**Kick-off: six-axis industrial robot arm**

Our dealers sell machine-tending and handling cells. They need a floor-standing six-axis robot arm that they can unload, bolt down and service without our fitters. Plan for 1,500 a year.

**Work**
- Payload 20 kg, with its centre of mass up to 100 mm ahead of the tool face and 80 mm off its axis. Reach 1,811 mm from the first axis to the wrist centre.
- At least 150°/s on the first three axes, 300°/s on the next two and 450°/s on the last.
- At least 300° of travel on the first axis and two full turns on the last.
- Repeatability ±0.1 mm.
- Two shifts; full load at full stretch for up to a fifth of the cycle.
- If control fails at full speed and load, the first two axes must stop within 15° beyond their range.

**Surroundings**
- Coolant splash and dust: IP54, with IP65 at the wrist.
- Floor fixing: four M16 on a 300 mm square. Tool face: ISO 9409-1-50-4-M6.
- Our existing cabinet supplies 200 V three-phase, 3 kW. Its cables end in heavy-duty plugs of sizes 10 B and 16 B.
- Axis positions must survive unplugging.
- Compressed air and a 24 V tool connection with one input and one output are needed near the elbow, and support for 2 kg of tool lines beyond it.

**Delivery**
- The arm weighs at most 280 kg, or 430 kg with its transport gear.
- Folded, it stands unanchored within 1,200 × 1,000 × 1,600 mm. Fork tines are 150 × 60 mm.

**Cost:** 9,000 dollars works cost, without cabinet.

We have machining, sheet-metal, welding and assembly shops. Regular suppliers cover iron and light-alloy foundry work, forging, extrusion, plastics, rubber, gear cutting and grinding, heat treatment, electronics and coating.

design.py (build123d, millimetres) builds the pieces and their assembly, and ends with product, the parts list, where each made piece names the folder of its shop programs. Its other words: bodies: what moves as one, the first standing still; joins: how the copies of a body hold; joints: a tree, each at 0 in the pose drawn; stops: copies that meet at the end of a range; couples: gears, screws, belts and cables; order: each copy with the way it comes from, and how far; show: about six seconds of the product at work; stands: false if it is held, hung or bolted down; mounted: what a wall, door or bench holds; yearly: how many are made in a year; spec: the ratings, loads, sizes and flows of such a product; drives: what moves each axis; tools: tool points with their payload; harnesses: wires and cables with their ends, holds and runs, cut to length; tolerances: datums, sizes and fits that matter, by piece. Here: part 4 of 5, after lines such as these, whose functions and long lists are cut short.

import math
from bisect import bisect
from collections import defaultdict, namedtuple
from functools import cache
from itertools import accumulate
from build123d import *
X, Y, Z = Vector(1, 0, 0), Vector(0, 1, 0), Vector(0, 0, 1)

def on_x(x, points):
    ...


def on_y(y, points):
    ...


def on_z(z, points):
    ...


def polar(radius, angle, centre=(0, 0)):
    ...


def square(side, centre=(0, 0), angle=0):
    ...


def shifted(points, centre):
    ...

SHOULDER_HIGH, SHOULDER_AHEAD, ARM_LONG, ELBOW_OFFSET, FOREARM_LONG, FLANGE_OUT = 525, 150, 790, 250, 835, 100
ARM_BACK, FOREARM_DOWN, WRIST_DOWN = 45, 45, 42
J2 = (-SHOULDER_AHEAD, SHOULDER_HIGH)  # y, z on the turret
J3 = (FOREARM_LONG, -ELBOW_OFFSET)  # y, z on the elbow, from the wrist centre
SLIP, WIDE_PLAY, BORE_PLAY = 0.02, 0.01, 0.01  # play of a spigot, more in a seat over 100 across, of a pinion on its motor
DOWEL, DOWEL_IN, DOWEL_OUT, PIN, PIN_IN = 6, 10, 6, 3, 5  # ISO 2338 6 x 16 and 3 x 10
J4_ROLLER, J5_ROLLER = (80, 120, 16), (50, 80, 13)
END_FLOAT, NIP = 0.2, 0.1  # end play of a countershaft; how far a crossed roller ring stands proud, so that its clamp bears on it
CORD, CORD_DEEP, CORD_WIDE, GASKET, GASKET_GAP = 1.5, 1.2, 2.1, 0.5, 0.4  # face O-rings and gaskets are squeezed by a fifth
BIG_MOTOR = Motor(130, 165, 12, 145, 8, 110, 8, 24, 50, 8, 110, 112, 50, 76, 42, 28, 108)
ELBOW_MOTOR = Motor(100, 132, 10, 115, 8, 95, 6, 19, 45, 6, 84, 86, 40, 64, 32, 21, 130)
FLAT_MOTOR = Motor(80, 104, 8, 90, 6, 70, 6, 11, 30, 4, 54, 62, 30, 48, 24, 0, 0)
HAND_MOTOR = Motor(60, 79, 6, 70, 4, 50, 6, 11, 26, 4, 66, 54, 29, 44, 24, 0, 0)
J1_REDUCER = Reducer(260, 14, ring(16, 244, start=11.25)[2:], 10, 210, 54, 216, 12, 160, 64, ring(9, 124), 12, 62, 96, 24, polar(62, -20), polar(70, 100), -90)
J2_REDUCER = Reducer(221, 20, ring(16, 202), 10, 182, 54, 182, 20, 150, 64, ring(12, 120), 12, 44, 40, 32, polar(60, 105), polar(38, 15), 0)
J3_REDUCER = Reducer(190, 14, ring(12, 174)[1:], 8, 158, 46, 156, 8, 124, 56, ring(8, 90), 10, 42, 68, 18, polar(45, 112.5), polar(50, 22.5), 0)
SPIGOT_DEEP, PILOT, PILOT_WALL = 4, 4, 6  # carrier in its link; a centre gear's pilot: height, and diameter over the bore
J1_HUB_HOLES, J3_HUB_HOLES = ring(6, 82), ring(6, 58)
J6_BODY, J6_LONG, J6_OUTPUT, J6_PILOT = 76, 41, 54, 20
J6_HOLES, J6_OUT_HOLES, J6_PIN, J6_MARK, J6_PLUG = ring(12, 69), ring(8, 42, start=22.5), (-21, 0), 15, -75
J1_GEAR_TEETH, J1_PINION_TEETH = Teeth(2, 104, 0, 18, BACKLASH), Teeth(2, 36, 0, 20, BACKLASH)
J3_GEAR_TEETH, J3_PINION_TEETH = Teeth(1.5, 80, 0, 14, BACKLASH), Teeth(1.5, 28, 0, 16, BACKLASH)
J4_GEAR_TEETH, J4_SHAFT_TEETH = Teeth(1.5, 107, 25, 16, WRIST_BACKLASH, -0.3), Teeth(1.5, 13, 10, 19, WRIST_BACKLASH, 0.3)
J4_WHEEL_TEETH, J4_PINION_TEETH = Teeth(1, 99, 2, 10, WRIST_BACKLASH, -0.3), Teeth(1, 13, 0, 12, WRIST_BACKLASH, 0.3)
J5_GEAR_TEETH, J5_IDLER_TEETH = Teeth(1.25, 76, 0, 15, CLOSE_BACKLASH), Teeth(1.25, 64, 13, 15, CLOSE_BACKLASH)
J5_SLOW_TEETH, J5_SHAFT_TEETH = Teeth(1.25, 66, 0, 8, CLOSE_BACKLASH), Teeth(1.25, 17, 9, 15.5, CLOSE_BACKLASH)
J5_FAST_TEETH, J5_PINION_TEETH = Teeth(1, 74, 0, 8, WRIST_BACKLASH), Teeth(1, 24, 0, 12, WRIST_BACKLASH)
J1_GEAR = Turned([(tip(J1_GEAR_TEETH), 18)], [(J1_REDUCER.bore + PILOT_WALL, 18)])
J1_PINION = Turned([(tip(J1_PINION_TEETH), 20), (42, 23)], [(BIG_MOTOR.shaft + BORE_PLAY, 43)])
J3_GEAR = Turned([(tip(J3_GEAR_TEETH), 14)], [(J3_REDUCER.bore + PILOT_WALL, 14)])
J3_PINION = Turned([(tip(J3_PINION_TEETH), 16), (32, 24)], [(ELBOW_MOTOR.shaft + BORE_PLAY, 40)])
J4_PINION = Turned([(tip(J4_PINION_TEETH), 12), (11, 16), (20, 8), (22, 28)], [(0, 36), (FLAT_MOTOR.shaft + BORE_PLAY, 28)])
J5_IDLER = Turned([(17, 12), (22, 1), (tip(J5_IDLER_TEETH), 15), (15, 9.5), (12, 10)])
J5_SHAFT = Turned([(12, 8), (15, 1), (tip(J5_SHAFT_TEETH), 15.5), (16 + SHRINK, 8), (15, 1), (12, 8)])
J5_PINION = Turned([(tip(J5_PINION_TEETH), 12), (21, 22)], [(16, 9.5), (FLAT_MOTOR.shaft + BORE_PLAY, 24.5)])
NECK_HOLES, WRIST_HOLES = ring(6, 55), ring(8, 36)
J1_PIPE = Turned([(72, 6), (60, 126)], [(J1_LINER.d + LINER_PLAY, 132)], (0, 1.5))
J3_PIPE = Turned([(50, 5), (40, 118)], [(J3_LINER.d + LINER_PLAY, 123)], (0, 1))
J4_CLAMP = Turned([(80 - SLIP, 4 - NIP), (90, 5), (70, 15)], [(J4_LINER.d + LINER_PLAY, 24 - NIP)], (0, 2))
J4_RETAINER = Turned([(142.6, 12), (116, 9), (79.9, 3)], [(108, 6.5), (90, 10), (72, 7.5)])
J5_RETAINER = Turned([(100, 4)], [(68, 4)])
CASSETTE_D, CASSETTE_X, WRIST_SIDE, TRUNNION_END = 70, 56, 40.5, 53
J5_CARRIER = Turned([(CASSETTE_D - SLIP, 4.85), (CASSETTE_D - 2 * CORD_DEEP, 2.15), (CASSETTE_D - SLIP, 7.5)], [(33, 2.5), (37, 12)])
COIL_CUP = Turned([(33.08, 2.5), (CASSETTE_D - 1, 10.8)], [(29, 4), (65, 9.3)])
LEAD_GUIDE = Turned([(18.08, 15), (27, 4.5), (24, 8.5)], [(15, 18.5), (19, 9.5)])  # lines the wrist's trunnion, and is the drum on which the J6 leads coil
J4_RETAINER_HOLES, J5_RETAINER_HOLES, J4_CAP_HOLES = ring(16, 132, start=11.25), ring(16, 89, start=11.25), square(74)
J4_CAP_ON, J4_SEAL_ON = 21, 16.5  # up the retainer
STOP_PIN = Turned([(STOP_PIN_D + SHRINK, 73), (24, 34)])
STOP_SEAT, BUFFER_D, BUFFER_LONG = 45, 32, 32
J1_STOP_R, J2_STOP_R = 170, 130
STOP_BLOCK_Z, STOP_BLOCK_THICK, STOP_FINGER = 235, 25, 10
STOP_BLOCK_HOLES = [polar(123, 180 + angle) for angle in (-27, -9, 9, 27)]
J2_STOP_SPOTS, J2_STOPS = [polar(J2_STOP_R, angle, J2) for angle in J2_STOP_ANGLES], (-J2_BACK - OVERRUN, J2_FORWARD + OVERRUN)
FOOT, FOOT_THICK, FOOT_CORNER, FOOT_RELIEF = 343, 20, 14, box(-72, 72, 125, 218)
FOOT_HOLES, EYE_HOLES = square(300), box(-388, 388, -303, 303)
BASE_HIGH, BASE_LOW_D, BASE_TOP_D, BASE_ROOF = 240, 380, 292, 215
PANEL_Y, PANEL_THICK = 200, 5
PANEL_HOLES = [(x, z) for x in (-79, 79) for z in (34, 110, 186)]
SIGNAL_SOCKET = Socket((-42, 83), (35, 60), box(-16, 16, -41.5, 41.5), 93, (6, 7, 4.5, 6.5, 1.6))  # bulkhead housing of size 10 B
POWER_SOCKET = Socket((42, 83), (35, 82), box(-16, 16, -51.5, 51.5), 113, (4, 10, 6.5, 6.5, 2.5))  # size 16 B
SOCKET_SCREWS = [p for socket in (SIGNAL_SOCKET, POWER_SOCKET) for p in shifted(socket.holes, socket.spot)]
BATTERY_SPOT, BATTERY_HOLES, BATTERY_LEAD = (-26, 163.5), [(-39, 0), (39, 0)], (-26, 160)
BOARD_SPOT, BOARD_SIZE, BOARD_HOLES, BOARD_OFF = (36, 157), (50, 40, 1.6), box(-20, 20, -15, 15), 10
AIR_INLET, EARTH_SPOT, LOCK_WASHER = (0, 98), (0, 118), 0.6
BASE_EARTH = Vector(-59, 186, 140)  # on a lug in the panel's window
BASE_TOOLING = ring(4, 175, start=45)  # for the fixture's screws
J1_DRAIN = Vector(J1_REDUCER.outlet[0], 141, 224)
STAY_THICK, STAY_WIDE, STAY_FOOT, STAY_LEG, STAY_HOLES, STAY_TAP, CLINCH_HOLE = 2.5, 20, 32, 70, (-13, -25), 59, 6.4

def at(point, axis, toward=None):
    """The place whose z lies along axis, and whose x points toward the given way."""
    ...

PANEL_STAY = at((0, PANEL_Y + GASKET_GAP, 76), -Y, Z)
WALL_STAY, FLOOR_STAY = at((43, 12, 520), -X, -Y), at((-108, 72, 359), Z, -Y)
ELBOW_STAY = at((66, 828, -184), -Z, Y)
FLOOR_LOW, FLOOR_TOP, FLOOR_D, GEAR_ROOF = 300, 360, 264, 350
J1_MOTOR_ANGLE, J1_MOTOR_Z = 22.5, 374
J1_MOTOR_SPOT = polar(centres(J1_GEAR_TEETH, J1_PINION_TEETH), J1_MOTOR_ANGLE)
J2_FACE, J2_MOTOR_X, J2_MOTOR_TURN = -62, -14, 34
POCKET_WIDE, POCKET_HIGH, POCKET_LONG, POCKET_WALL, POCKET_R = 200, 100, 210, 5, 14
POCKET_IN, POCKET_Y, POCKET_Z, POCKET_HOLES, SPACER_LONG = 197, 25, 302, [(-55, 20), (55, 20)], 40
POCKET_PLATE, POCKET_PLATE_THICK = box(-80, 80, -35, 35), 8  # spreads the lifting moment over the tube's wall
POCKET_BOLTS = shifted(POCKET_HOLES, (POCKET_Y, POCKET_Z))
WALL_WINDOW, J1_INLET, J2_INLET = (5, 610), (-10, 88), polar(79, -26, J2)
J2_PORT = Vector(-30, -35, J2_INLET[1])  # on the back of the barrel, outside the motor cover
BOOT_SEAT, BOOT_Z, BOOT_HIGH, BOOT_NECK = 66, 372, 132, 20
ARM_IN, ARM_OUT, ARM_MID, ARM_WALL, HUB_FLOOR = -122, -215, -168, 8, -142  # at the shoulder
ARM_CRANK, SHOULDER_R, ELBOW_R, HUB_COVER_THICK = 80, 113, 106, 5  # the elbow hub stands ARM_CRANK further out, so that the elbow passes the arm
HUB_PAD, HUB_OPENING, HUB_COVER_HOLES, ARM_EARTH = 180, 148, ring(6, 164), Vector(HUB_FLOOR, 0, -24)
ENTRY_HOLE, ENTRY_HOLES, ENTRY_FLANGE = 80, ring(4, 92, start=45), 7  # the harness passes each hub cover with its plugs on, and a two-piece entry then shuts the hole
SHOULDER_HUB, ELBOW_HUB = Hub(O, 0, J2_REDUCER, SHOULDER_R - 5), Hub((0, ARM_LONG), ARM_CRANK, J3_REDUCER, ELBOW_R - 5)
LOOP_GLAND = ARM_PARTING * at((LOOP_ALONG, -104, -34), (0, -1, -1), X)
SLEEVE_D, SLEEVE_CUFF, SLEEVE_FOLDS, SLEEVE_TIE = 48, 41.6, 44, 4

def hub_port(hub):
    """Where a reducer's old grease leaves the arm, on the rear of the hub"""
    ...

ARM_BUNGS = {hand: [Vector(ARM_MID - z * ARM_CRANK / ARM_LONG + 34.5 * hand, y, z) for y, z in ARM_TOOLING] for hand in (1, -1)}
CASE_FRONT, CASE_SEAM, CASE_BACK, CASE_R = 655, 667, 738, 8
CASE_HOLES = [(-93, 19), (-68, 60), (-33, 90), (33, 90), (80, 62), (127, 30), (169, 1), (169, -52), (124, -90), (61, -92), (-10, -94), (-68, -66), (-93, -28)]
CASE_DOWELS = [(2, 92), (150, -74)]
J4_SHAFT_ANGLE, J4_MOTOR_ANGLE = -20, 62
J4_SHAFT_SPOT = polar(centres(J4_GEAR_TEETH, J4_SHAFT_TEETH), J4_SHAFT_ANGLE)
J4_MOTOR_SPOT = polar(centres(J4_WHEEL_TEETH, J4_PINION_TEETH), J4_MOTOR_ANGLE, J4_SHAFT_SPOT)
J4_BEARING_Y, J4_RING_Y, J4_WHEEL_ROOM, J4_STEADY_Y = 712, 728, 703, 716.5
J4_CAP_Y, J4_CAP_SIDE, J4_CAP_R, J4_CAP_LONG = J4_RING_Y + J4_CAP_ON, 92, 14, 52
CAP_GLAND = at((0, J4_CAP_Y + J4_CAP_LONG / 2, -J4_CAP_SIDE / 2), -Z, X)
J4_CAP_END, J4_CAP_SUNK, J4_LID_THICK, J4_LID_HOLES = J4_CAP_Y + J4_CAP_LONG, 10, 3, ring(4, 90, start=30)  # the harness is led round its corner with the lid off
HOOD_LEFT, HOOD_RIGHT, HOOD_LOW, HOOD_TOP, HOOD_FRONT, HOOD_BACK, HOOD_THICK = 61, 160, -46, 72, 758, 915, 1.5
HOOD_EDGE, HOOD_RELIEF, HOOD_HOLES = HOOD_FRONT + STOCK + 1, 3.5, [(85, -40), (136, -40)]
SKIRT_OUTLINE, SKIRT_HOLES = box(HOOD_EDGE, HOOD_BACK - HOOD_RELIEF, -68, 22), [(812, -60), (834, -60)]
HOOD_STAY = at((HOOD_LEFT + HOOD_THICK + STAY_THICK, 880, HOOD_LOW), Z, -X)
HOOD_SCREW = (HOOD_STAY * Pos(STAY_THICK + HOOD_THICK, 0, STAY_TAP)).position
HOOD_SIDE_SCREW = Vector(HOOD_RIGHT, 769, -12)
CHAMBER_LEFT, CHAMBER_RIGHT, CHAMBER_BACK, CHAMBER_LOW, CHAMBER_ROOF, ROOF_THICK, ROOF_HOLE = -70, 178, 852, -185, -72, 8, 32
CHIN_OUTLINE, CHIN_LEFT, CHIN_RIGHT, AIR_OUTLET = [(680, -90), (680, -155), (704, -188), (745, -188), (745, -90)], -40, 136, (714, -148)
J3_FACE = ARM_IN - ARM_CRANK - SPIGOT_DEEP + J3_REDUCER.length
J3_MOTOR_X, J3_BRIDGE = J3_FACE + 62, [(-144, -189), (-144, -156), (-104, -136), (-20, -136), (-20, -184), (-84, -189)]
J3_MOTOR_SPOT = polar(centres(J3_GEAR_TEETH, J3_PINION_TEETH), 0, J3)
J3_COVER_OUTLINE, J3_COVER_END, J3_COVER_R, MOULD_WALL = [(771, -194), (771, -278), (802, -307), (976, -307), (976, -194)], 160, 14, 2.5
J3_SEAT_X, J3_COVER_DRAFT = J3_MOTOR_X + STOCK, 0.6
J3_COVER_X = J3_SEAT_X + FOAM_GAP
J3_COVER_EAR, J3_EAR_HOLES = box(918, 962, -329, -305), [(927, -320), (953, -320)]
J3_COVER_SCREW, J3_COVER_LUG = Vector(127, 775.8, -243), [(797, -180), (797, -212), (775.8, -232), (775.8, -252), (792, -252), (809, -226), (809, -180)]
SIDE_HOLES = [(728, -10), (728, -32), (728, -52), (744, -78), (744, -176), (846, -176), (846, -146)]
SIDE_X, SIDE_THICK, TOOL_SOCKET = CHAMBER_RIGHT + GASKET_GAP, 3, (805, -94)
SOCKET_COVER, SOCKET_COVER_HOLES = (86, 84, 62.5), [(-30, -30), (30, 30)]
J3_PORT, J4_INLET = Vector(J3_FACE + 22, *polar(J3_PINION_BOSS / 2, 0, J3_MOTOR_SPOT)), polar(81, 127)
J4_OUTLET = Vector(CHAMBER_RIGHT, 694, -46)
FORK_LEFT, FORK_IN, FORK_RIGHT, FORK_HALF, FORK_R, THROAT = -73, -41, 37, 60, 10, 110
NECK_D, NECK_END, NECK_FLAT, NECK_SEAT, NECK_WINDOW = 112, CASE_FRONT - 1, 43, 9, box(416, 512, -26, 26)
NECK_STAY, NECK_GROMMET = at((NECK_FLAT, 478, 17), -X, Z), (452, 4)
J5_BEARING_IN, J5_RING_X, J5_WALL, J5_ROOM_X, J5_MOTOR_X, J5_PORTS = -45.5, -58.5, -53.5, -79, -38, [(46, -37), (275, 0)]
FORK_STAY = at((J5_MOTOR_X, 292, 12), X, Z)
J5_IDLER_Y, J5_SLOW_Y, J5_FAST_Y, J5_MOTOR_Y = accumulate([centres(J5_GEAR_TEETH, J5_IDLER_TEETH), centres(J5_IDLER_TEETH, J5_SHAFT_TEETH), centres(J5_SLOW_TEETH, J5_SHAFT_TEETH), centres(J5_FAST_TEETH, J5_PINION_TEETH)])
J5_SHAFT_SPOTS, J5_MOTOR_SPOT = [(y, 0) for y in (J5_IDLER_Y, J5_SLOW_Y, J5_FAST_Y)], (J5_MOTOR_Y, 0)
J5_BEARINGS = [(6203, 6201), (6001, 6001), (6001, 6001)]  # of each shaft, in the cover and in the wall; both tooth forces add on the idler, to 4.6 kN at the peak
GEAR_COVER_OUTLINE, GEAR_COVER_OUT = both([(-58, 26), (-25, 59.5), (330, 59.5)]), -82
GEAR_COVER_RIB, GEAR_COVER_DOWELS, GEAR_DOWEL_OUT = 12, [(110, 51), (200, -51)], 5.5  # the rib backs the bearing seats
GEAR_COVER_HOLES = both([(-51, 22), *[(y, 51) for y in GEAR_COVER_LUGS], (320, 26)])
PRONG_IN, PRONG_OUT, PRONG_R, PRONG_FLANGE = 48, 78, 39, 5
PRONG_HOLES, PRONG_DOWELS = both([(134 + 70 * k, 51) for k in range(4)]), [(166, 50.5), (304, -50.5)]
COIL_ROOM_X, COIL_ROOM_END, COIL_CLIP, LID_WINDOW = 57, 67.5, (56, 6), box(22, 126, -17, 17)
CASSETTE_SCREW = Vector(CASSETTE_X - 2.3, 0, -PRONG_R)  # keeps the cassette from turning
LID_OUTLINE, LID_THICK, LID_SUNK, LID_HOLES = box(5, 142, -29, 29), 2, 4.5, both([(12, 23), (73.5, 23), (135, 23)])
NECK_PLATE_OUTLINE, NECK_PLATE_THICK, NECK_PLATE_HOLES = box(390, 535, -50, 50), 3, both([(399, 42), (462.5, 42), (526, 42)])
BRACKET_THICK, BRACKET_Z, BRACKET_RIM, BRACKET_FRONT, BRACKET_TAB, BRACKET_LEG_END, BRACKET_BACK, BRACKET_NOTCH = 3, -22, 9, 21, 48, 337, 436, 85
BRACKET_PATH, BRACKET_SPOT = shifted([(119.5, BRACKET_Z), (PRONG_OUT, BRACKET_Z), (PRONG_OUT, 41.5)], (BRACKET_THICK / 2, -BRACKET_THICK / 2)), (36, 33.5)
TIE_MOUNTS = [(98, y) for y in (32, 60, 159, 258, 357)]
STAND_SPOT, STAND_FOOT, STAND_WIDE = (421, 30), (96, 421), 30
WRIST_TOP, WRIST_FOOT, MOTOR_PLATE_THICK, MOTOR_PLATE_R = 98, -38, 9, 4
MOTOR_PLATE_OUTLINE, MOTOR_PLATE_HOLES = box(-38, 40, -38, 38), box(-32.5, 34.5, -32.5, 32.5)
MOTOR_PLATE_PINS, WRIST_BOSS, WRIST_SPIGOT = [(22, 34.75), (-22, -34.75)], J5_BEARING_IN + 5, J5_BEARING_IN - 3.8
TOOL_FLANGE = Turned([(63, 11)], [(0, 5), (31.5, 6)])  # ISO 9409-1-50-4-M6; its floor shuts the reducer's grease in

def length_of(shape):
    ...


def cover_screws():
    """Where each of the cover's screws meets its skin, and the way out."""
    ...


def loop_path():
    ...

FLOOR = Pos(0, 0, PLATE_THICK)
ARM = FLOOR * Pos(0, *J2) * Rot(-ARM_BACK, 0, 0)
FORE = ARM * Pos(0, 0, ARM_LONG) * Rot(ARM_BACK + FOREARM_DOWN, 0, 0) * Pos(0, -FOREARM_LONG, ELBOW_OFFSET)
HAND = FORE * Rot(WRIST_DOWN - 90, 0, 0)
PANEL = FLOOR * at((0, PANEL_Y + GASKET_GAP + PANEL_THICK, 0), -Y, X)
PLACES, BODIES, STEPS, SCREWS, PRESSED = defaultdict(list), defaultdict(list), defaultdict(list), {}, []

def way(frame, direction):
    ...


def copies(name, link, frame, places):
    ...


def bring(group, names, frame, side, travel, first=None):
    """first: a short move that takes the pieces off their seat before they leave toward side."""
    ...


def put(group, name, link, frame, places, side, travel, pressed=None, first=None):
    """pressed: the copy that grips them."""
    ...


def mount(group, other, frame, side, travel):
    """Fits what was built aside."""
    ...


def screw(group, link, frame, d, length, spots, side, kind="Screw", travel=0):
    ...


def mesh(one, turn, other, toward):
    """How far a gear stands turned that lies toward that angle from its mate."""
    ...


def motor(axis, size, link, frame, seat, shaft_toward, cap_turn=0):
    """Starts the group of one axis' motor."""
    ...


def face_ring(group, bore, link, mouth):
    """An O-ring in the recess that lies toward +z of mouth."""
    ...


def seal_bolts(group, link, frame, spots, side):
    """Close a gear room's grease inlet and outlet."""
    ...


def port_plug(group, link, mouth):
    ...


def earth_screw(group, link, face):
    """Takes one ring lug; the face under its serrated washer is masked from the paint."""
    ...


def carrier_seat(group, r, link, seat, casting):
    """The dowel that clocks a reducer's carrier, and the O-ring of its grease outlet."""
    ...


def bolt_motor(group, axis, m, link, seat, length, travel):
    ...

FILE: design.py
def reducer(axis, case_link, case_seat, carrier_link, carrier_seat, input_link=None):
    names = [copies(f"{axis} reducer {part}", link, seat, [Pos()])[0] for part, link, seat in (("case", case_link, case_seat), ("carrier", carrier_link, carrier_seat), ("input", input_link, case_seat)) if link]
    bring(f"{axis} reducer", names, case_seat, Z, 0)
    STEPS[f"{axis} reducer"].append({"put": copies(f"{axis} O-ring", case_link, case_seat, [Pos(0, 0, 3.4)]), "from": way(case_seat, Z), "travel": 50})


HERE = Pos()
J1_SEAT, J2_SEAT, J3_SEAT = FLOOR * Pos(0, 0, FLOOR_LOW), FLOOR * at((J2_FACE, *J2), X, Y), FORE * at((J3_FACE, *J3), X, Y)
J6_SEAT = HAND * Pos(0, 0, WRIST_FOOT - MOTOR_PLATE_THICK)
J1_MOTOR = at((*J1_MOTOR_SPOT, J1_MOTOR_Z), -Z, -Y)
J2_MOTOR = at((J2_MOTOR_X, *J2), -X, (0, *polar(1, J2_MOTOR_TURN)))
J3_MOTOR = at((J3_MOTOR_X, *J3_MOTOR_SPOT), -X, -Y)
J4_MOTOR = at(on_y(HOOD_FRONT, [J4_MOTOR_SPOT])[0], -Y, -Z)
J5_MOTOR = at((J5_MOTOR_X, *J5_MOTOR_SPOT), -X, Y)
J6_MOTOR = at((0, 0, WRIST_FOOT), -Z, X)
SHOULDER_COVER, ELBOW_COVER = (ARM * at((ARM_OUT - hub.crank - GASKET_GAP, *hub.spot), -X, Y) for hub in (SHOULDER_HUB, ELBOW_HUB))
GUIDE = HAND * at((TRUNNION_END - LEAD_GUIDE.outside[0][1], 0, 0), X, Y)


def stay(group, link, frame, place, length, cover=None):
    """An angle for cable ties, or with a clinch nut for the screw of the named cover."""
    put(cover or group, "Cable stay", link, frame * place, HERE, Z, 12)
    if cover:
        put(cover, "Clinch nut", link, frame * place, at((0, 0, STAY_TAP), -X), -X, 5, pressed=f"Cable stay-{len(PLACES['Cable stay'])}")  # the sheet flows into its undercut
        mount(group, cover, frame * place, Z, 12)
    screw(group, link, frame * place, 5, length, [(x, 0, STAY_THICK) for x in STAY_HOLES], Z)


def fit_pedestal():
    put("robot", "Floor plate", "base", HERE, HERE, Z, 0)
    put("robot", "Eye bolt", "base", FLOOR, [Pos(*p) for p in EYE_HOLES], Z, 25)
    put("pedestal", "Turret", "turret", FLOOR, HERE, Z, 0)
    put("pedestal", "J1 lip seal", "turret", FLOOR, at((0, 0, GEAR_ROOF + 8), -Z), -Z, 70, pressed="Turret-1")
    for seat in (FLOOR * at((J1_STOP_R, 0, FLOOR_LOW), -Z), *[FLOOR * at((J2_FACE, *p), -X) for p in J2_STOP_SPOTS]):
        put("pedestal", "Stop pin", "turret", seat, Pos(0, 0, -STOP_SEAT), Z, 60, pressed="Turret-1")
        put("pedestal", "Buffer", "turret", seat, Pos(0, 0, STOP_PIN.outside[0][1] - STOP_SEAT), Z, 40, pressed=f"Stop pin-{len(PLACES['Stop pin'])}")
    r = J1_REDUCER
    reducer("J1", "turret", J1_SEAT, "base", J1_SEAT, "J1 gear")
    put("J1 reducer", "J1 centre gear", "J1 gear", J1_SEAT, Pos(0, 0, r.hub_out), Z, 20)
    screw("J1 reducer", "J1 gear", J1_SEAT, 6, 30, on_z(r.hub_out + length_of(J1_GEAR), J1_HUB_HOLES), Z)
    mount("pedestal", "J1 reducer", FLOOR, -Z, 70)
    screw("pedestal", "turret", J1_SEAT, r.screw, 30, on_z(-r.flange_thick, r.holes), -Z)
    put("foot", "Base", "base", FLOOR, HERE, Z, 0)
    put("foot", "J1 pipe", "base", FLOOR, Pos(0, 0, BASE_HIGH - SPIGOT_DEEP - J1_PIPE.outside[0][1]), Z, 20, pressed="Base-1")
    put("foot", "O-ring 72", "base", FLOOR, Pos(0, 0, BASE_HIGH - SPIGOT_DEEP - CORD_DEEP / 2), Z, 130)
    put("foot", "J1 liner", "base", FLOOR, Pos(0, 0, BASE_ROOF - 5), Z, 160)
    carrier_seat("foot", r, "base", FLOOR * Pos(0, 0, BASE_HIGH - SPIGOT_DEEP), "Base-1")
    seal_bolts("foot", "base", FLOOR, [J1_DRAIN], Y)
    put("foot", "Bung", "base", FLOOR, [Pos(*p, BASE_HIGH - 5.5) for p in BASE_TOOLING], Z, 10, pressed="Base-1")
    put("foot", "Stop block", "base", FLOOR, Pos(0, 0, STOP_BLOCK_Z), Z, 20)
    screw("foot", "base", FLOOR, 12, 45, on_z(STOP_BLOCK_Z + STOP_BLOCK_THICK, STOP_BLOCK_HOLES), Z)
    mount("pedestal", "foot", FLOOR, -Z, 140)
    screw("pedestal", "base", FLOOR, r.tap, 40, on_z(BASE_ROOF, r.taps), -Z)
    mount("robot", "pedestal", FLOOR, Z, 80)
    put("robot", "Foot washer", "base", FLOOR, [Pos(*p, FOOT_THICK) for p in FOOT_HOLES], Z, 20)
    screw("robot", "base", FLOOR, 16, 45, on_z(FOOT_THICK + 3, FOOT_HOLES), Z)
    stay("robot", "turret", FLOOR, WALL_STAY, 12)
    stay("robot", "turret", FLOOR, FLOOR_STAY, 10)
    seal_bolts("robot", "turret", FLOOR, on_z(FLOOR_TOP - 1, [J1_INLET]), Z)
    toward = Vector(*polar(1, mesh(J1_GEAR_TEETH, 0, J1_PINION_TEETH, J1_MOTOR_ANGLE)))
    end = Vector(*J1_MOTOR_SPOT, J1_MOTOR_Z - BIG_MOTOR.shoulder - length_of(J1_PINION))
    motor("J1", "Large", "turret", FLOOR, J1_MOTOR, toward, 180)
    put("J1 motor", "J1 pinion", "J1 rotor", FLOOR, at(end, Z, toward), -Z, 50)
    put("J1 motor", "J1 shaft washer", "J1 rotor", FLOOR, at(end, -Z), -Z, 10)
    screw("J1 motor", "J1 rotor", FLOOR, 8, 20, [end - Z * 3], -Z)
    bolt_motor("robot", "J1", BIG_MOTOR, "turret", FLOOR * J1_MOTOR, 25, 80)


def fit_shoulder():
    r, motor_seat = J2_REDUCER, FLOOR * J2_MOTOR
    reducer("J2", "turret", J2_SEAT, "lower arm", ARM * at((J2_FACE, 0, 0), X, Y))
    mount("robot", "J2 reducer", FLOOR, -X, 60)
    screw("robot", "turret", J2_SEAT, r.screw, 35, on_z(-r.flange_thick, r.holes), -Z)
    port_plug("robot", "turret", FLOOR * at(J2_PORT, Y))
    motor("J2", "Large", "turret", FLOOR, J2_MOTOR, Y, J2_MOTOR_TURN)
    put("J2 motor", "J2 reducer input", "J2 rotor", J2_SEAT, HERE, -Z, 50)
    screw("J2 motor", "J2 rotor", J2_SEAT, 8, 25, [(0, 0, -10)], -Z)
    bolt_motor("robot", "J2", BIG_MOTOR, "turret", motor_seat, 25, 140)
    put("arm", "Lower arm", "lower arm", ARM, HERE, Z, 0)
    put("arm", "J3 pipe", "lower arm", ARM, at((ARM_IN - ARM_CRANK - SPIGOT_DEEP - J3_PIPE.outside[0][1], 0, ARM_LONG), X), X, 20, pressed="Lower arm-1")
    put("arm", "O-ring 50", "lower arm", ARM, [at((ARM_IN - hub.crank - SPIGOT_DEEP - CORD_DEEP / 2, *hub.spot), X) for hub in (SHOULDER_HUB, ELBOW_HUB)], X, 125)
    put("arm", "J3 liner", "lower arm", ARM, at((HUB_FLOOR - ARM_CRANK - 2, 0, ARM_LONG), X), X, 140)
    for hub in (SHOULDER_HUB, ELBOW_HUB):
        carrier_seat("arm", hub.reducer, "lower arm", ARM * at((ARM_IN - hub.crank - SPIGOT_DEEP, *hub.spot), X, Y), "Lower arm-1")
        port_plug("arm", "lower arm", ARM * hub_port(hub))
    mount("robot", "arm", ARM, -X, 40)
    screw("robot", "lower arm", ARM, r.tap, 35, on_x(HUB_FLOOR, r.taps), -X)


def ball_bearing(group, number, outer_link, inner_link, place, side, pressed=None):
    names = copies(f"Bearing {number} outer ring", outer_link, FORE, [place]) + copies(f"Bearing {number} inner ring", inner_link, FORE, [place])
    bring(group, names, FORE, side, 50)
    if pressed:
        PRESSED.append((names[0], pressed))

def fit_elbow():
    r, (shaft_x, shaft_z) = J3_REDUCER, J4_SHAFT_SPOT
    put("elbow", "Elbow housing", "elbow", FORE, HERE, Z, 0)
    put("elbow", "J3 lip seal", "elbow", J3_SEAT, at((0, 0, 47), -Z), -Z, 60, pressed="Elbow housing-1")
    reducer("J3", "elbow", J3_SEAT, "lower arm", ARM * at((J3_FACE, 0, ARM_LONG), X, Y), "J3 gear")
    put("J3 reducer", "J3 centre gear", "J3 gear", J3_SEAT, Pos(0, 0, r.hub_out), Z, 20)
    screw("J3 reducer", "J3 gear", J3_SEAT, 5, 25, on_z(r.hub_out + length_of(J3_GEAR), J3_HUB_HOLES), Z)
    mount("elbow", "J3 reducer", FORE, -X, 90)
    screw("elbow", "elbow", J3_SEAT, r.screw, 30, on_z(-r.flange_thick, r.holes), -Z)
    port_plug("elbow", "elbow", FORE * at(J3_PORT, Y))
    stay("elbow", "elbow", FORE, ELBOW_STAY, 10)
    toward = Vector(0, *polar(1, mesh(J3_GEAR_TEETH, 0, J3_PINION_TEETH, 0)))
    end = Vector(J3_MOTOR_X - ELBOW_MOTOR.shoulder - length_of(J3_PINION), *J3_MOTOR_SPOT)
    motor("J3", "Elbow", "elbow", FORE, J3_MOTOR, toward)
    put("J3 motor", "J3 pinion", "J3 rotor", FORE, at(end, X, toward), -X, 50)
    put("J3 motor", "J3 shaft washer", "J3 rotor", FORE, at(end, -X), -X, 10)
    screw("J3 motor", "J3 rotor", FORE, 6, 16, [end - X * 2], -X, "Button screw")
    bolt_motor("elbow", "J3", ELBOW_MOTOR, "elbow", FORE * J3_MOTOR, 20, 70)

    shaft_y = CASE_SEAM - 8
    shaft_toward, pinion_toward = on_y(0, [polar(1, mesh(J4_GEAR_TEETH, 0, J4_SHAFT_TEETH, J4_SHAFT_ANGLE)), polar(1, mesh(J4_WHEEL_TEETH, 0, J4_PINION_TEETH, J4_MOTOR_ANGLE))])
    ball_bearing("elbow", 6001, "elbow", "J4 shaft", at((shaft_x, J4_WHEEL_ROOM, shaft_z), Y), -Y, pressed="Elbow housing-1")
    put("J4 countershaft", "J4 pinion shaft", "J4 shaft", FORE, at((shaft_x, shaft_y, shaft_z), Y, shaft_toward), Y, 0)
    put("J4 countershaft", "J4 wheel", "J4 shaft", FORE, at((shaft_x, shaft_y + J4_SHAFT_TEETH.start + J4_SHAFT_TEETH.width, shaft_z), Y, X), Y, 30, pressed="J4 pinion shaft-1")
    put("J4 countershaft", "J4 gear", "forearm", FORE, at((0, NECK_END - NECK_SEAT, 0), Y, X), on_y(0, [polar(-1, J4_SHAFT_ANGLE)])[0], 60)
    mount("elbow", "J4 countershaft", FORE, -Y, 80)
    ball_bearing("elbow", "J4", "elbow", "forearm", at((0, J4_BEARING_Y, 0), Y), Y)
    put("elbow", "J4 clamp ring", "forearm", FORE, at((0, J4_RING_Y - J4_CLAMP.outside[0][1], 0), Y, X), Y, 40)
    face_ring("elbow", J4_ROLLER[1], "elbow", FORE * at((0, J4_RING_Y - NIP / 2, 0), -Y))
    put("retainer", "J4 retainer", "elbow", FORE, at((0, J4_RING_Y, 0), Y, X), Y, 0)
    put("retainer", "J4 lip seal", "elbow", FORE, at((0, J4_RING_Y + J4_SEAL_ON, 0), -Y), -Y, 25, pressed="J4 retainer-1")
    mount("elbow", "retainer", FORE, Y, 40)
    screw("elbow", "elbow", FORE, 6, 25, on_y(J4_RING_Y + J4_RETAINER.outside[0][1], J4_RETAINER_HOLES), Y)
    put("elbow", "Dowel", "elbow", FORE, [at(p, Y) for p in on_y(CASE_SEAM - DOWEL_OUT, CASE_DOWELS)], -Y, 15, pressed="Elbow housing-1")
    put("case cover", "Gear case cover", "elbow", FORE, HERE, Y, 0)
    put("case cover", "J4 lip seal", "elbow", FORE, at((0, CASE_SEAM - 10, 0), Y), Y, 15, pressed="Gear case cover-1")
    ball_bearing("elbow", 6001, "elbow", "J4 shaft", at((shaft_x, shaft_y, shaft_z), Y), -Y)
    mount("elbow", "case cover", FORE, -Y, 30)
    screw("elbow", "elbow", FORE, 6, 25, on_y(CASE_FRONT, CASE_HOLES), -Y)
    seal_bolts("elbow", "elbow", FORE, on_y(CASE_BACK - 1, [J4_INLET]), Y)
    seal_bolts("elbow", "elbow", FORE, [J4_OUTLET], X)
    stay("elbow", "elbow", FORE, HOOD_STAY, 10, "hood stay")
    motor("J4", "Flat", "elbow", FORE, J4_MOTOR, pinion_toward)
    pinion = at(J4_MOTOR.position - Y * (FLAT_MOTOR.shoulder + length_of(J4_PINION)), Y, pinion_toward)
    put("J4 motor", "J4 pinion", "J4 rotor", FORE, pinion, -Y, 30)
    screw("J4 motor", "J4 rotor", FORE * pinion, 4, 50, [(0, 0, 0)], -Z)
    ball_bearing("elbow", 6804, "elbow", "J4 rotor", at(on_y(J4_STEADY_Y, [J4_MOTOR_SPOT])[0], Y), Y)
    bolt_motor("elbow", "J4", FLAT_MOTOR, "elbow", FORE * J4_MOTOR, 20, 80)
    mount("robot", "elbow", FORE, X, 130)
    screw("robot", "lower arm", ARM, r.tap, 30, on_x(HUB_FLOOR - ARM_CRANK, shifted(r.taps, ELBOW_HUB.spot)), -X)


def fit_hand():
    put("hand", "Motor plate", "wrist", HAND, HERE, Z, 0)
    motor("J6", "Hand", "wrist", HAND, J6_MOTOR, X)
    bolt_motor("hand", "J6", HAND_MOTOR, "wrist", HAND * J6_MOTOR, 12, 35)
    face_ring("hand", HAND_MOTOR.spigot, "wrist", J6_SEAT)
    names = [copies(f"J6 reducer {part}", link, J6_SEAT, [HERE])[0] for part, link in (("case", "wrist"), ("output", "flange"), ("wave generator", "J6 rotor"))]
    bring("hand", names, HAND, -Z, 30)
    screw("hand", "wrist", J6_SEAT, 4, 45, on_z(4.5 - J6_LONG, J6_HOLES), -Z)
    screw("hand", "J6 rotor", J6_SEAT, 4, 12, [(0, 0, -21)], -Z)
    flange = HAND * at((0, 0, length_of(TOOL_FLANGE) - FLANGE_OUT), -Z, X)
    put("flange", "Tool flange", "flange", flange, HERE, Z, 0)
    put("flange", "Pin", "flange", flange, Pos(*J6_PIN, -PIN_IN), -Z, 10, pressed="Tool flange-1")
    face_ring("flange", J6_PILOT, "flange", flange)
    mount("hand", "flange", HAND, -Z, 15)
    screw("hand", "flange", HAND, 4, 16, on_z(4.5 - FLANGE_OUT, J6_OUT_HOLES), -Z)
    put("hand", "Pin", "wrist", HAND, [Pos(*p, WRIST_FOOT - PIN_IN) for p in MOTOR_PLATE_PINS], Z, 10, pressed="Motor plate-1")
    put("hand", "Wrist body", "wrist", HAND, HERE, Z, 130)
    screw("hand", "wrist", J6_SEAT, 4, 20, on_z(0, MOTOR_PLATE_HOLES), -Z)
    put("hand", "J5 seal ring", "wrist", HAND, at((J5_BEARING_IN, 0, 0), X), -X, 15)
    put("hand", "J5 seal sleeve", "wrist", HAND, at((WRIST_SIDE, 0, 0), X), X, 15)
    carrier = FORE * at((CASSETTE_X, 0, 0), -X)
    (_, land), (_, groove), _ = J5_CARRIER.outside
    put("cassette", "J5 carrier", "forearm", carrier, HERE, Z, 0)
    put("cassette", "Coil cup", "forearm", FORE, flat(CASSETTE_X - COIL_CUP.outside[0][1]), X, 10, pressed="J5 carrier-1")
    ball_bearing("cassette", 6805, "forearm", "wrist", at((TRUNNION_END, 0, 0), -X), -X)
    put("cassette", "Prong lip seal", "forearm", carrier, Pos(0, 0, length_of(J5_CARRIER) - 4), Z, 10, pressed="J5 carrier-1")  # its lip faces the splash
    put("cassette", "O-ring 67", "forearm", carrier, Pos(0, 0, land + groove / 2), Z, 15)
    mount("hand", "cassette", FORE, X, 20)
    put("hand", "Lead guide", "wrist", GUIDE, HERE, Z, 25, pressed="Wrist body-1")


def fit_forearm():
    def shaft(x, y, turn, axis=X):
        return at((x, y, 0), axis, (0, *polar(1, turn)))

    gear_turn, left = WRIST_DOWN - 90, J5_ROOM_X - J5_SHAFT.outside[0][1]
    idler_turn = mesh(J5_GEAR_TEETH, gear_turn, J5_IDLER_TEETH, 0)
    put("robot", "Forearm", "forearm", FORE, HERE, -Y, 20)
    screw("robot", "forearm", PLACES["J4 clamp ring"][0], 8, 120, on_z(length_of(J4_CLAMP), NECK_HOLES), Z)
    put("robot", "J4 liner", "forearm", FORE, at((0, J4_CAP_Y + 2, 0), -Y), Y, 145)
    put("robot", "J5 lip seal", "forearm", FORE, shaft(FORK_IN - 0.1, 0, 0, -X), -X, 40, pressed="Forearm-1")
    ball_bearing("robot", "J5", "forearm", "wrist", shaft(J5_RING_X, 0, 0), -X)
    put("robot", "J5 retainer", "forearm", FORE, shaft(J5_RING_X, 0, 0, -X), -X, 25)
    screw("robot", "forearm", FORE, 3, 12, on_x(J5_RING_X - length_of(J5_RETAINER), J5_RETAINER_HOLES), -X, "Sunk screw")
    fit_hand()
    mount("robot", "hand", FORE, X, 100)
    gear = shaft(J5_ROOM_X + 1, 0, gear_turn)
    put("robot", "J5 gear", "wrist", FORE, gear, -X, 40)
    screw("robot", "wrist", FORE * gear, 5, 40, on_z(5.5, WRIST_HOLES), -Z)
    shafts = list(zip(("J5 idler", "J5 slow", "J5 fast"), (J5_IDLER_Y, J5_SLOW_Y, J5_FAST_Y), J5_BEARINGS))
    for link, y, (_, number) in shafts:
        ball_bearing("robot", number, "forearm", link, shaft(J5_WALL, y, 0), -X, pressed="Forearm-1")
    wheel_on = J5_SHAFT_TEETH.start + J5_SHAFT_TEETH.width
    put("J5 slow shaft", "J5 pinion shaft", "J5 slow", FORE, shaft(left, J5_SLOW_Y, mesh(J5_IDLER_TEETH, idler_turn, J5_SHAFT_TEETH, 0)), X, 0)
    put("J5 slow shaft", "J5 slow wheel", "J5 slow", FORE, shaft(left + wheel_on, J5_SLOW_Y, 0), X, 20, pressed="J5 pinion shaft-1")
    mount("robot", "J5 slow shaft", FORE, -X, 35)
    put("robot", "J5 idler", "J5 idler", FORE, shaft(J5_ROOM_X - J5_IDLER.outside[0][1], J5_IDLER_Y, idler_turn), -X, 35)
    right = left + length_of(J5_SHAFT)
    put("J5 fast shaft", "J5 pinion shaft", "J5 fast", FORE, shaft(right, J5_FAST_Y, mesh(J5_SLOW_TEETH, 0, J5_SHAFT_TEETH, 0), -X), X, 0)
    put("J5 fast shaft", "J5 fast wheel", "J5 fast", FORE, shaft(right - wheel_on, J5_FAST_Y, 0, -X), -X, 20, pressed="J5 pinion shaft-2")
    mount("robot", "J5 fast shaft", FORE, -X, 35)
    pinion = shaft(J5_MOTOR_X - FLAT_MOTOR.shoulder - length_of(J5_PINION), J5_MOTOR_Y, mesh(J5_FAST_TEETH, 0, J5_PINION_TEETH, 0))
    motor("J5", "Flat", "forearm", FORE, J5_MOTOR, Plane(pinion).x_dir)
    put("J5 motor", "J5 pinion", "J5 rotor", FORE, pinion, -X, 30)
    washer = FORE * pinion * at((0, 0, J5_PINION.inside[0][1]), -Z)
    put("J5 motor", "J5 shaft washer", "J5 rotor", washer, HERE, Z, 10)
    screw("J5 motor", "J5 rotor", washer, 4, 12, [(0, 0, 1.2)], Z)
    stay("robot", "forearm", FORE, FORK_STAY, 8)
    bolt_motor("robot", "J5", FLAT_MOTOR, "forearm", FORE * J5_MOTOR, 20, 120)
    for link, y, (number, _) in shafts:
        ball_bearing("robot", number, "forearm", link, shaft(J5_ROOM_X, y, 0, -X), -X)
    put("robot", "Dowel", "forearm", FORE, [at(p, X) for p in on_x(FORK_LEFT - GEAR_DOWEL_OUT, GEAR_COVER_DOWELS)], -X, 15, pressed="Forearm-1")
    put("robot", "Gear cover", "forearm", FORE, HERE, -X, 25)
    screw("robot", "forearm", FORE, 4, 16, on_x(GEAR_COVER_OUT, GEAR_COVER_HOLES), -X)
    seal_bolts("robot", "forearm", FORE, on_x(GEAR_COVER_OUT, J5_PORTS), -X)
    put("robot", "Dowel", "forearm", FORE, [at(p, X) for p in on_x(FORK_RIGHT - DOWEL_IN, PRONG_DOWELS)], X, 15, pressed="Forearm-1")


def flat(x):
    return at((x, 0, 0), X, Y)


def close_forearm():
    """The forearm's harness is drawn through the J4 gear and the cap's empty gland hole while lid, neck plate and prong are off."""
    put("robot", "O-ring 80", "elbow", FORE, at((0, J4_CAP_Y + CORD_DEEP / 2, 0), Y), Y, 15)
    put("robot", "J4 cap", "elbow", FORE, HERE, Y, 15)
    screw("robot", "elbow", FORE, 5, 50, on_y(J4_CAP_END - J4_CAP_SUNK, J4_CAP_HOLES), Y)
    put("robot", "Neck gasket", "forearm", FORE, flat(NECK_FLAT - GASKET), X, 20)
    put("neck", "Neck plate", "forearm", FORE, flat(NECK_FLAT), X, 0)
    stay("neck", "forearm", FORE, NECK_STAY, 6)
    put("neck", "Grommet", "forearm", FORE, at((NECK_FLAT, *NECK_GROMMET), X), X, 10, pressed="Neck plate-1")
    mount("robot", "neck", FORE, X, 90)
    screw("robot", "forearm", FORE, 5, 12, on_x(NECK_FLAT + NECK_PLATE_THICK, NECK_PLATE_HOLES), X)
    put("robot", "Cap gland", "elbow", FORE, CAP_GLAND, Y, 100, first=Z * -7.5)
    STEPS["robot"].append({"put": copies("Roof grommet", "elbow", FORE, [Pos(0, CAP_GLAND.position.Y, CHAMBER_ROOF)]), "in_place": "opened"})
    PRESSED.append(("Roof grommet-1", "Elbow housing-1"))
    lid = FORE * at((0, J4_CAP_END, 0), -Y, X)
    put("robot", "Cap gasket", "elbow", lid, Pos(0, 0, -GASKET), -Z, 10)
    put("robot", "J4 lid", "elbow", lid, Pos(0, 0, -GASKET_GAP - J4_LID_THICK), -Z, 10)
    screw("robot", "elbow", lid, 4, 12, on_z(-GASKET_GAP - J4_LID_THICK, J4_LID_HOLES), -Z)
    put("prong", "Prong cover", "forearm", FORE, HERE, X, 0)
    put("prong", "Coil shield", "forearm", FORE, flat(COIL_ROOM_END - GASKET), -X, 25)
    put("prong", "Lead clip", "forearm", FORE, at((COIL_ROOM_X, *COIL_CLIP), X, Y), X, 25)
    screw("prong", "forearm", FORE, 4, 8, on_x(COIL_ROOM_X + 2, [COIL_CLIP]), X, "Button screw")
    mount("robot", "prong", FORE, X, 45)
    screw("robot", "forearm", FORE, 5, 12, on_x(FORK_RIGHT + PRONG_FLANGE, PRONG_HOLES), X)
    put("robot", "Set screw", "forearm", FORE, at((CASSETTE_SCREW.X, 0, (SLIP - CASSETTE_D) / 2 - 4), -Z), -Z, 8)
    put("robot", "Lid gasket", "forearm", FORE, flat(PRONG_OUT - LID_SUNK), X, 10)
    put("robot", "Prong lid", "forearm", FORE, flat(PRONG_OUT - LID_SUNK + GASKET_GAP), X, 10)
    screw("robot", "forearm", FORE, 4, 8, on_x(PRONG_OUT - LID_SUNK + GASKET_GAP + LID_THICK, LID_HOLES), X, "Button screw")


def fit_panel():
    """The arm's harness is drawn in from the base, through the open holes of both hub covers, before panel, entries and gland go on."""
    put("robot", "Air fitting", "elbow", FORE, at((CHIN_RIGHT - 1, *AIR_OUTLET), X), X, 20)
    put("robot", "Hub gasket", "lower arm", HERE, [cover * Pos(0, 0, -GASKET) for cover in (SHOULDER_COVER, ELBOW_COVER)], -X, 10)
    earth_screw("robot", "base", FLOOR * at(BASE_EARTH, Y))
    earth_screw("robot", "lower arm", ARM * at(ARM_EARTH, -X))
    for cover in (SHOULDER_COVER, ELBOW_COVER):
        put("robot", "Hub cover", "lower arm", cover, HERE, Z, 15)
        screw("robot", "lower arm", cover, 5, 16, on_z(HUB_COVER_THICK, HUB_COVER_HOLES), Z)
    put("robot", "Panel gasket", "base", PANEL, Pos(0, 0, PANEL_THICK), -Z, 10)
    put("panel", "Connector panel", "base", PANEL, HERE, Z, 0)
    for name, socket in (("Base socket", SIGNAL_SOCKET), ("Power socket", POWER_SOCKET)):
        put("panel", name, "base", PANEL, at((*socket.spot, 0), -Z, X), -Z, 20)
    screw("panel", "base", PANEL, 4, 8, on_z(-4, SOCKET_SCREWS), -Z)
    put("panel", "Battery box", "base", PANEL, at((*BATTERY_SPOT, 0), -Z, X), -Z, 20)
    screw("panel", "base", PANEL, 4, 8, on_z(-3, shifted(BATTERY_HOLES, BATTERY_SPOT)), -Z)
    put("panel", "Air fitting", "base", PANEL, at((*AIR_INLET, 0), -Z), -Z, 20)
    posts = shifted(BOARD_HOLES, BOARD_SPOT)
    put("panel", "Board post", "base", PANEL, [Pos(*p, PANEL_THICK) for p in posts], Z, 10)
    put("panel", "Battery board", "base", PANEL, Pos(*BOARD_SPOT, PANEL_THICK + BOARD_OFF), Z, 10)
    screw("panel", "base", PANEL, 3, 6, on_z(PANEL_THICK + BOARD_OFF + BOARD_SIZE[2], posts), Z)
    stay("panel", "base", FLOOR, PANEL_STAY, 8)
    earth_screw("panel", "base", PANEL * Pos(*EARTH_SPOT, PANEL_THICK))
    mount("robot", "panel", FLOOR, Y, 90)
    screw("robot", "base", PANEL, 5, 12, on_z(0, PANEL_HOLES), -Z)


def fit_covers():
    STEPS["robot"].append({"put": copies("Cable boot", "turret", FLOOR, [Pos(0, 0, BOOT_Z)]), "in_place": "opened"})
    PRESSED.append(("Cable boot-1", "Turret-1"))
    for cover in (SHOULDER_COVER, ELBOW_COVER):
        put("robot", "Cable entry", "lower arm", cover, Pos(0, 0, HUB_COVER_THICK), Z, 15)
        screw("robot", "lower arm", cover, 5, 12, on_z(HUB_COVER_THICK + ENTRY_FLANGE, ENTRY_HOLES), Z)
    put("robot", "Cable gland", "lower arm", ARM * LOOP_GLAND, HERE, Z, 15)
    tied = SLEEVE_TIE / SLEEVE_FOLDS
    for name, place in (("Cable sleeve", HERE), ("Sleeve tie", at(loop_path() @ tied, loop_path() % tied) * Pos(0, 0, -2.4))):
        STEPS["robot"].append({"put": copies(name, "lower arm", ARM, [place]), "in_place": "tied"})
    for hand, spots in ARM_BUNGS.items():
        put("robot", "Bung", "lower arm", ARM, [at(p, X * hand) for p in spots], X * hand, 10, pressed="Lower arm-1")
    put("robot", "Motor cover", "turret", FLOOR, HERE, X, 190)
    for p, out in cover_screws():
        put("robot", "Cover washer", "turret", FLOOR, at(p + out * 0.06, out), out, 5)
        screw("robot", "turret", FLOOR, 5, 12, [p + out * 1.06], out, "Button screw")
    put("robot", "Seal block", "elbow", FORE, flat(J3_SEAT_X), -Z, 130)
    STEPS["robot"].append({"put": copies("Sponge strip", "elbow", FORE, [HERE]), "in_place": "wound"})
    put("robot", "J3 motor cover", "elbow", FORE, HERE, X, 270, first=Vector(12, 0, -2.2))
    screw("robot", "elbow", FORE, 5, 10, [J3_COVER_SCREW - Y * (MOULD_WALL + 0.16)], -Y)
    screw("robot", "elbow", FORE, 5, 10, on_x(J3_COVER_X + 3, J3_EAR_HOLES), X)
    put("robot", "J4 hood", "elbow", FORE, HERE, Z, 120)
    put("robot", "Hood skirt", "elbow", FORE, flat(HOOD_LEFT - HOOD_THICK), Z, 150)
    screw("robot", "elbow", FORE, 5, 10, [HOOD_SCREW - X * HOOD_THICK, *on_x(HOOD_LEFT - HOOD_THICK, SKIRT_HOLES)], -X)
    screw("robot", "elbow", FORE, 5, 10, on_y(HOOD_BACK, HOOD_HOLES), Y)
    screw("robot", "elbow", FORE, 5, 8, [HOOD_SIDE_SCREW], X)
    side = FORE * flat(SIDE_X) * Pos(*TOOL_SOCKET, SIDE_THICK)
    put("robot", "Side gasket", "elbow", FORE, flat(CHAMBER_RIGHT), X, 10)
    put("side", "Side plate", "elbow", FORE, flat(SIDE_X), X, 0)
    put("side", "Tool socket", "elbow", side, HERE, Z, 15)
    screw("side", "elbow", side, 3, 6, on_z(2, square(22)), Z)
    put("side", "Cover post", "elbow", side, [Pos(*p) for p in SOCKET_COVER_HOLES], Z, 12)
    put("side", "Lock nut M5", "elbow", side, [at(p, -Z) for p in on_z(-SIDE_THICK, SOCKET_COVER_HOLES)], -Z, 10)
    mount("robot", "side", FORE, X, 20)
    screw("robot", "elbow", FORE, 5, 12, on_x(SIDE_X + SIDE_THICK, SIDE_HOLES), X)
    put("robot", "Socket cover", "elbow", side, HERE, Z, 70)
    screw("robot", "elbow", side, 5, 10, on_z(SOCKET_COVER[2], SOCKET_COVER_HOLES), Z, "Button screw")
    put("robot", "Bracket stand", "forearm", FORE, HERE, X, 20)
    screw("robot", "forearm", FORE, 4, 12, on_x(NECK_FLAT + NECK_PLATE_THICK + BRACKET_THICK, [STAND_SPOT]), X, "Bright screw")
    put("robot", "Cable bracket", "forearm", FORE, HERE, X, 50)
    screw("robot", "forearm", FORE, 4, 10, on_x(PRONG_OUT + BRACKET_THICK, [BRACKET_SPOT]), X, "Bright screw")
    screw("robot", "forearm", FORE, 4, 12, on_z(BRACKET_Z + BRACKET_THICK, [STAND_FOOT]), Z, "Button screw")
    put("robot", "Tie mount", "forearm", FORE, [Pos(*p, BRACKET_Z) for p in TIE_MOUNTS], Z, 10)
    screw("robot", "forearm", FORE, 4, 12, on_z(BRACKET_Z + 2, TIE_MOUNTS), Z, "Button screw")
    put("robot", "Lock nut M4", "forearm", FORE, [at(p, -Z) for p in on_z(BRACKET_Z - BRACKET_THICK, [*TIE_MOUNTS, STAND_FOOT])], -Z, 10)
    put("robot", "Pocket spacer", "turret", FLOOR, [at(p, X) for p in on_x(-POCKET_IN, POCKET_BOLTS)], -X, 10)
    for hand, length in ((1, 30), (-1, 30 + SPACER_LONG)):
        put("robot", "Fork pocket", "turret", FLOOR, at((hand * (POCKET_IN + POCKET_WIDE / 2), POCKET_Y, POCKET_Z), Z, X * hand), X * hand, 50)
        put("robot", "Pocket plate", "turret", FLOOR, at((hand * (POCKET_IN + POCKET_WALL), POCKET_Y, POCKET_Z), X * hand, Y * hand), -Y, 200)
        screw("robot", "turret", FLOOR, 12, length, on_x(hand * (POCKET_IN + POCKET_WALL + POCKET_PLATE_THICK), POCKET_BOLTS), X * hand)


# These gaskets, the film and the sponge have an adhesive back, so that they stay on their upright faces while the harnesses are drawn past them.
STUCK = [("Panel gasket-1", "Base-1"), ("Hub gasket-1", "Lower arm-1"), ("Hub gasket-2", "Lower arm-1"), ("Side gasket-1", "Elbow housing-1"),
         ("Neck gasket-1", "Forearm-1"), ("Cap gasket-1", "J4 cap-1"), ("Lid gasket-1", "Prong cover-1"), ("Coil shield-1", "Prong cover-1"),
         ("Seal block-1", "Elbow housing-1"), ("Sponge strip-1", "Elbow housing-1")]

BONDED = [("J1 liner-1", "J1 pipe-1"), ("J3 liner-1", "J3 pipe-1"), ("J4 liner-1", "J4 gear-1"), ("J5 seal sleeve-1", "Wrist body-1")]

for fit in (fit_pedestal, fit_shoulder, fit_elbow, fit_forearm, close_forearm, fit_panel, fit_covers):
    fit()


# ================================================================ wiring
# The cabinet holds the fuses, the six amplifiers, the brake outputs and the stop circuit; its two cables end at the base.
# The two sockets differ in size, so their plugs can't be swapped.
# 200 V three-phase from each amplifier, Power socket pins 1 to 18: J1 and J2 12 A, J3 5 A, J4 and J5 2 A, J6 1.2 A; three times that for seconds.
# 24 V from the brake outputs, Power socket pins 21 to 32: 0.3 to 0.9 A a brake.
# The Power socket's leading earth contact, number 41, earths the castings of base and lower arm, the panel and each motor, and so the link that carries it.
# 5 V and serial data for each encoder, Base socket pins 1 to 30: 0.08 A each, the data in screened twisted pairs.
# 24 V, 1 A, with an input and an output for the tool, Base socket pins 31 to 34, in the order of an M8 plug to IEC 61076-2-104: 24 V, input, 0 V, output.
# 6 V from the battery box through the battery board to each encoder and back, on two wires of its own; Base socket pins 35 and 36 watch the cells.
# Through J1, J3 and J4 the wires lie loose in plastic liners, without a braid, and are tied with the joint at the middle of its range, so each twists only on its own small diameter.
# Pairs, triples and the tool's quad are twisted from PTFE wire and have no jacket: kind and diameter, by the number of cores and the single wire they go on as.
TWISTED = {(3, "AWG22 flex PTFE 600 V"): ("3x0.34 twisted PTFE 600 V robot cable", 2.5), (2, "AWG22 flex PTFE"): ("2x0.34 twisted PTFE robot cable", 2.3),
           (2, "AWG26 flex PTFE"): ("2x0.14 twisted PTFE robot cable", 1.8)}
TOOL_QUAD = ("4x0.25 twisted PTFE robot cable", 2.5)
DATA, COIL_DATA = ("3x0.14 screened twisted robot cable", 2.2), ("3x0.05 screened twisted robot cable", 1.7)
# A power plug's contacts for U, V, W, the brake's 24 V and 0 V, and earth. Earth is on the insert's own leading contact:
# the third place of an M23 (1, 2, PE, 4, 5, 6), and the last of an M17 (6 + PE) or an M12 (5 + PE).
CONTACTS = defaultdict(lambda: (1, 2, 3, 4, 5, 6), {"M23 6": (1, 2, 6, 4, 5, 3), "M17 7": (1, 2, 3, 4, 5, 7)})
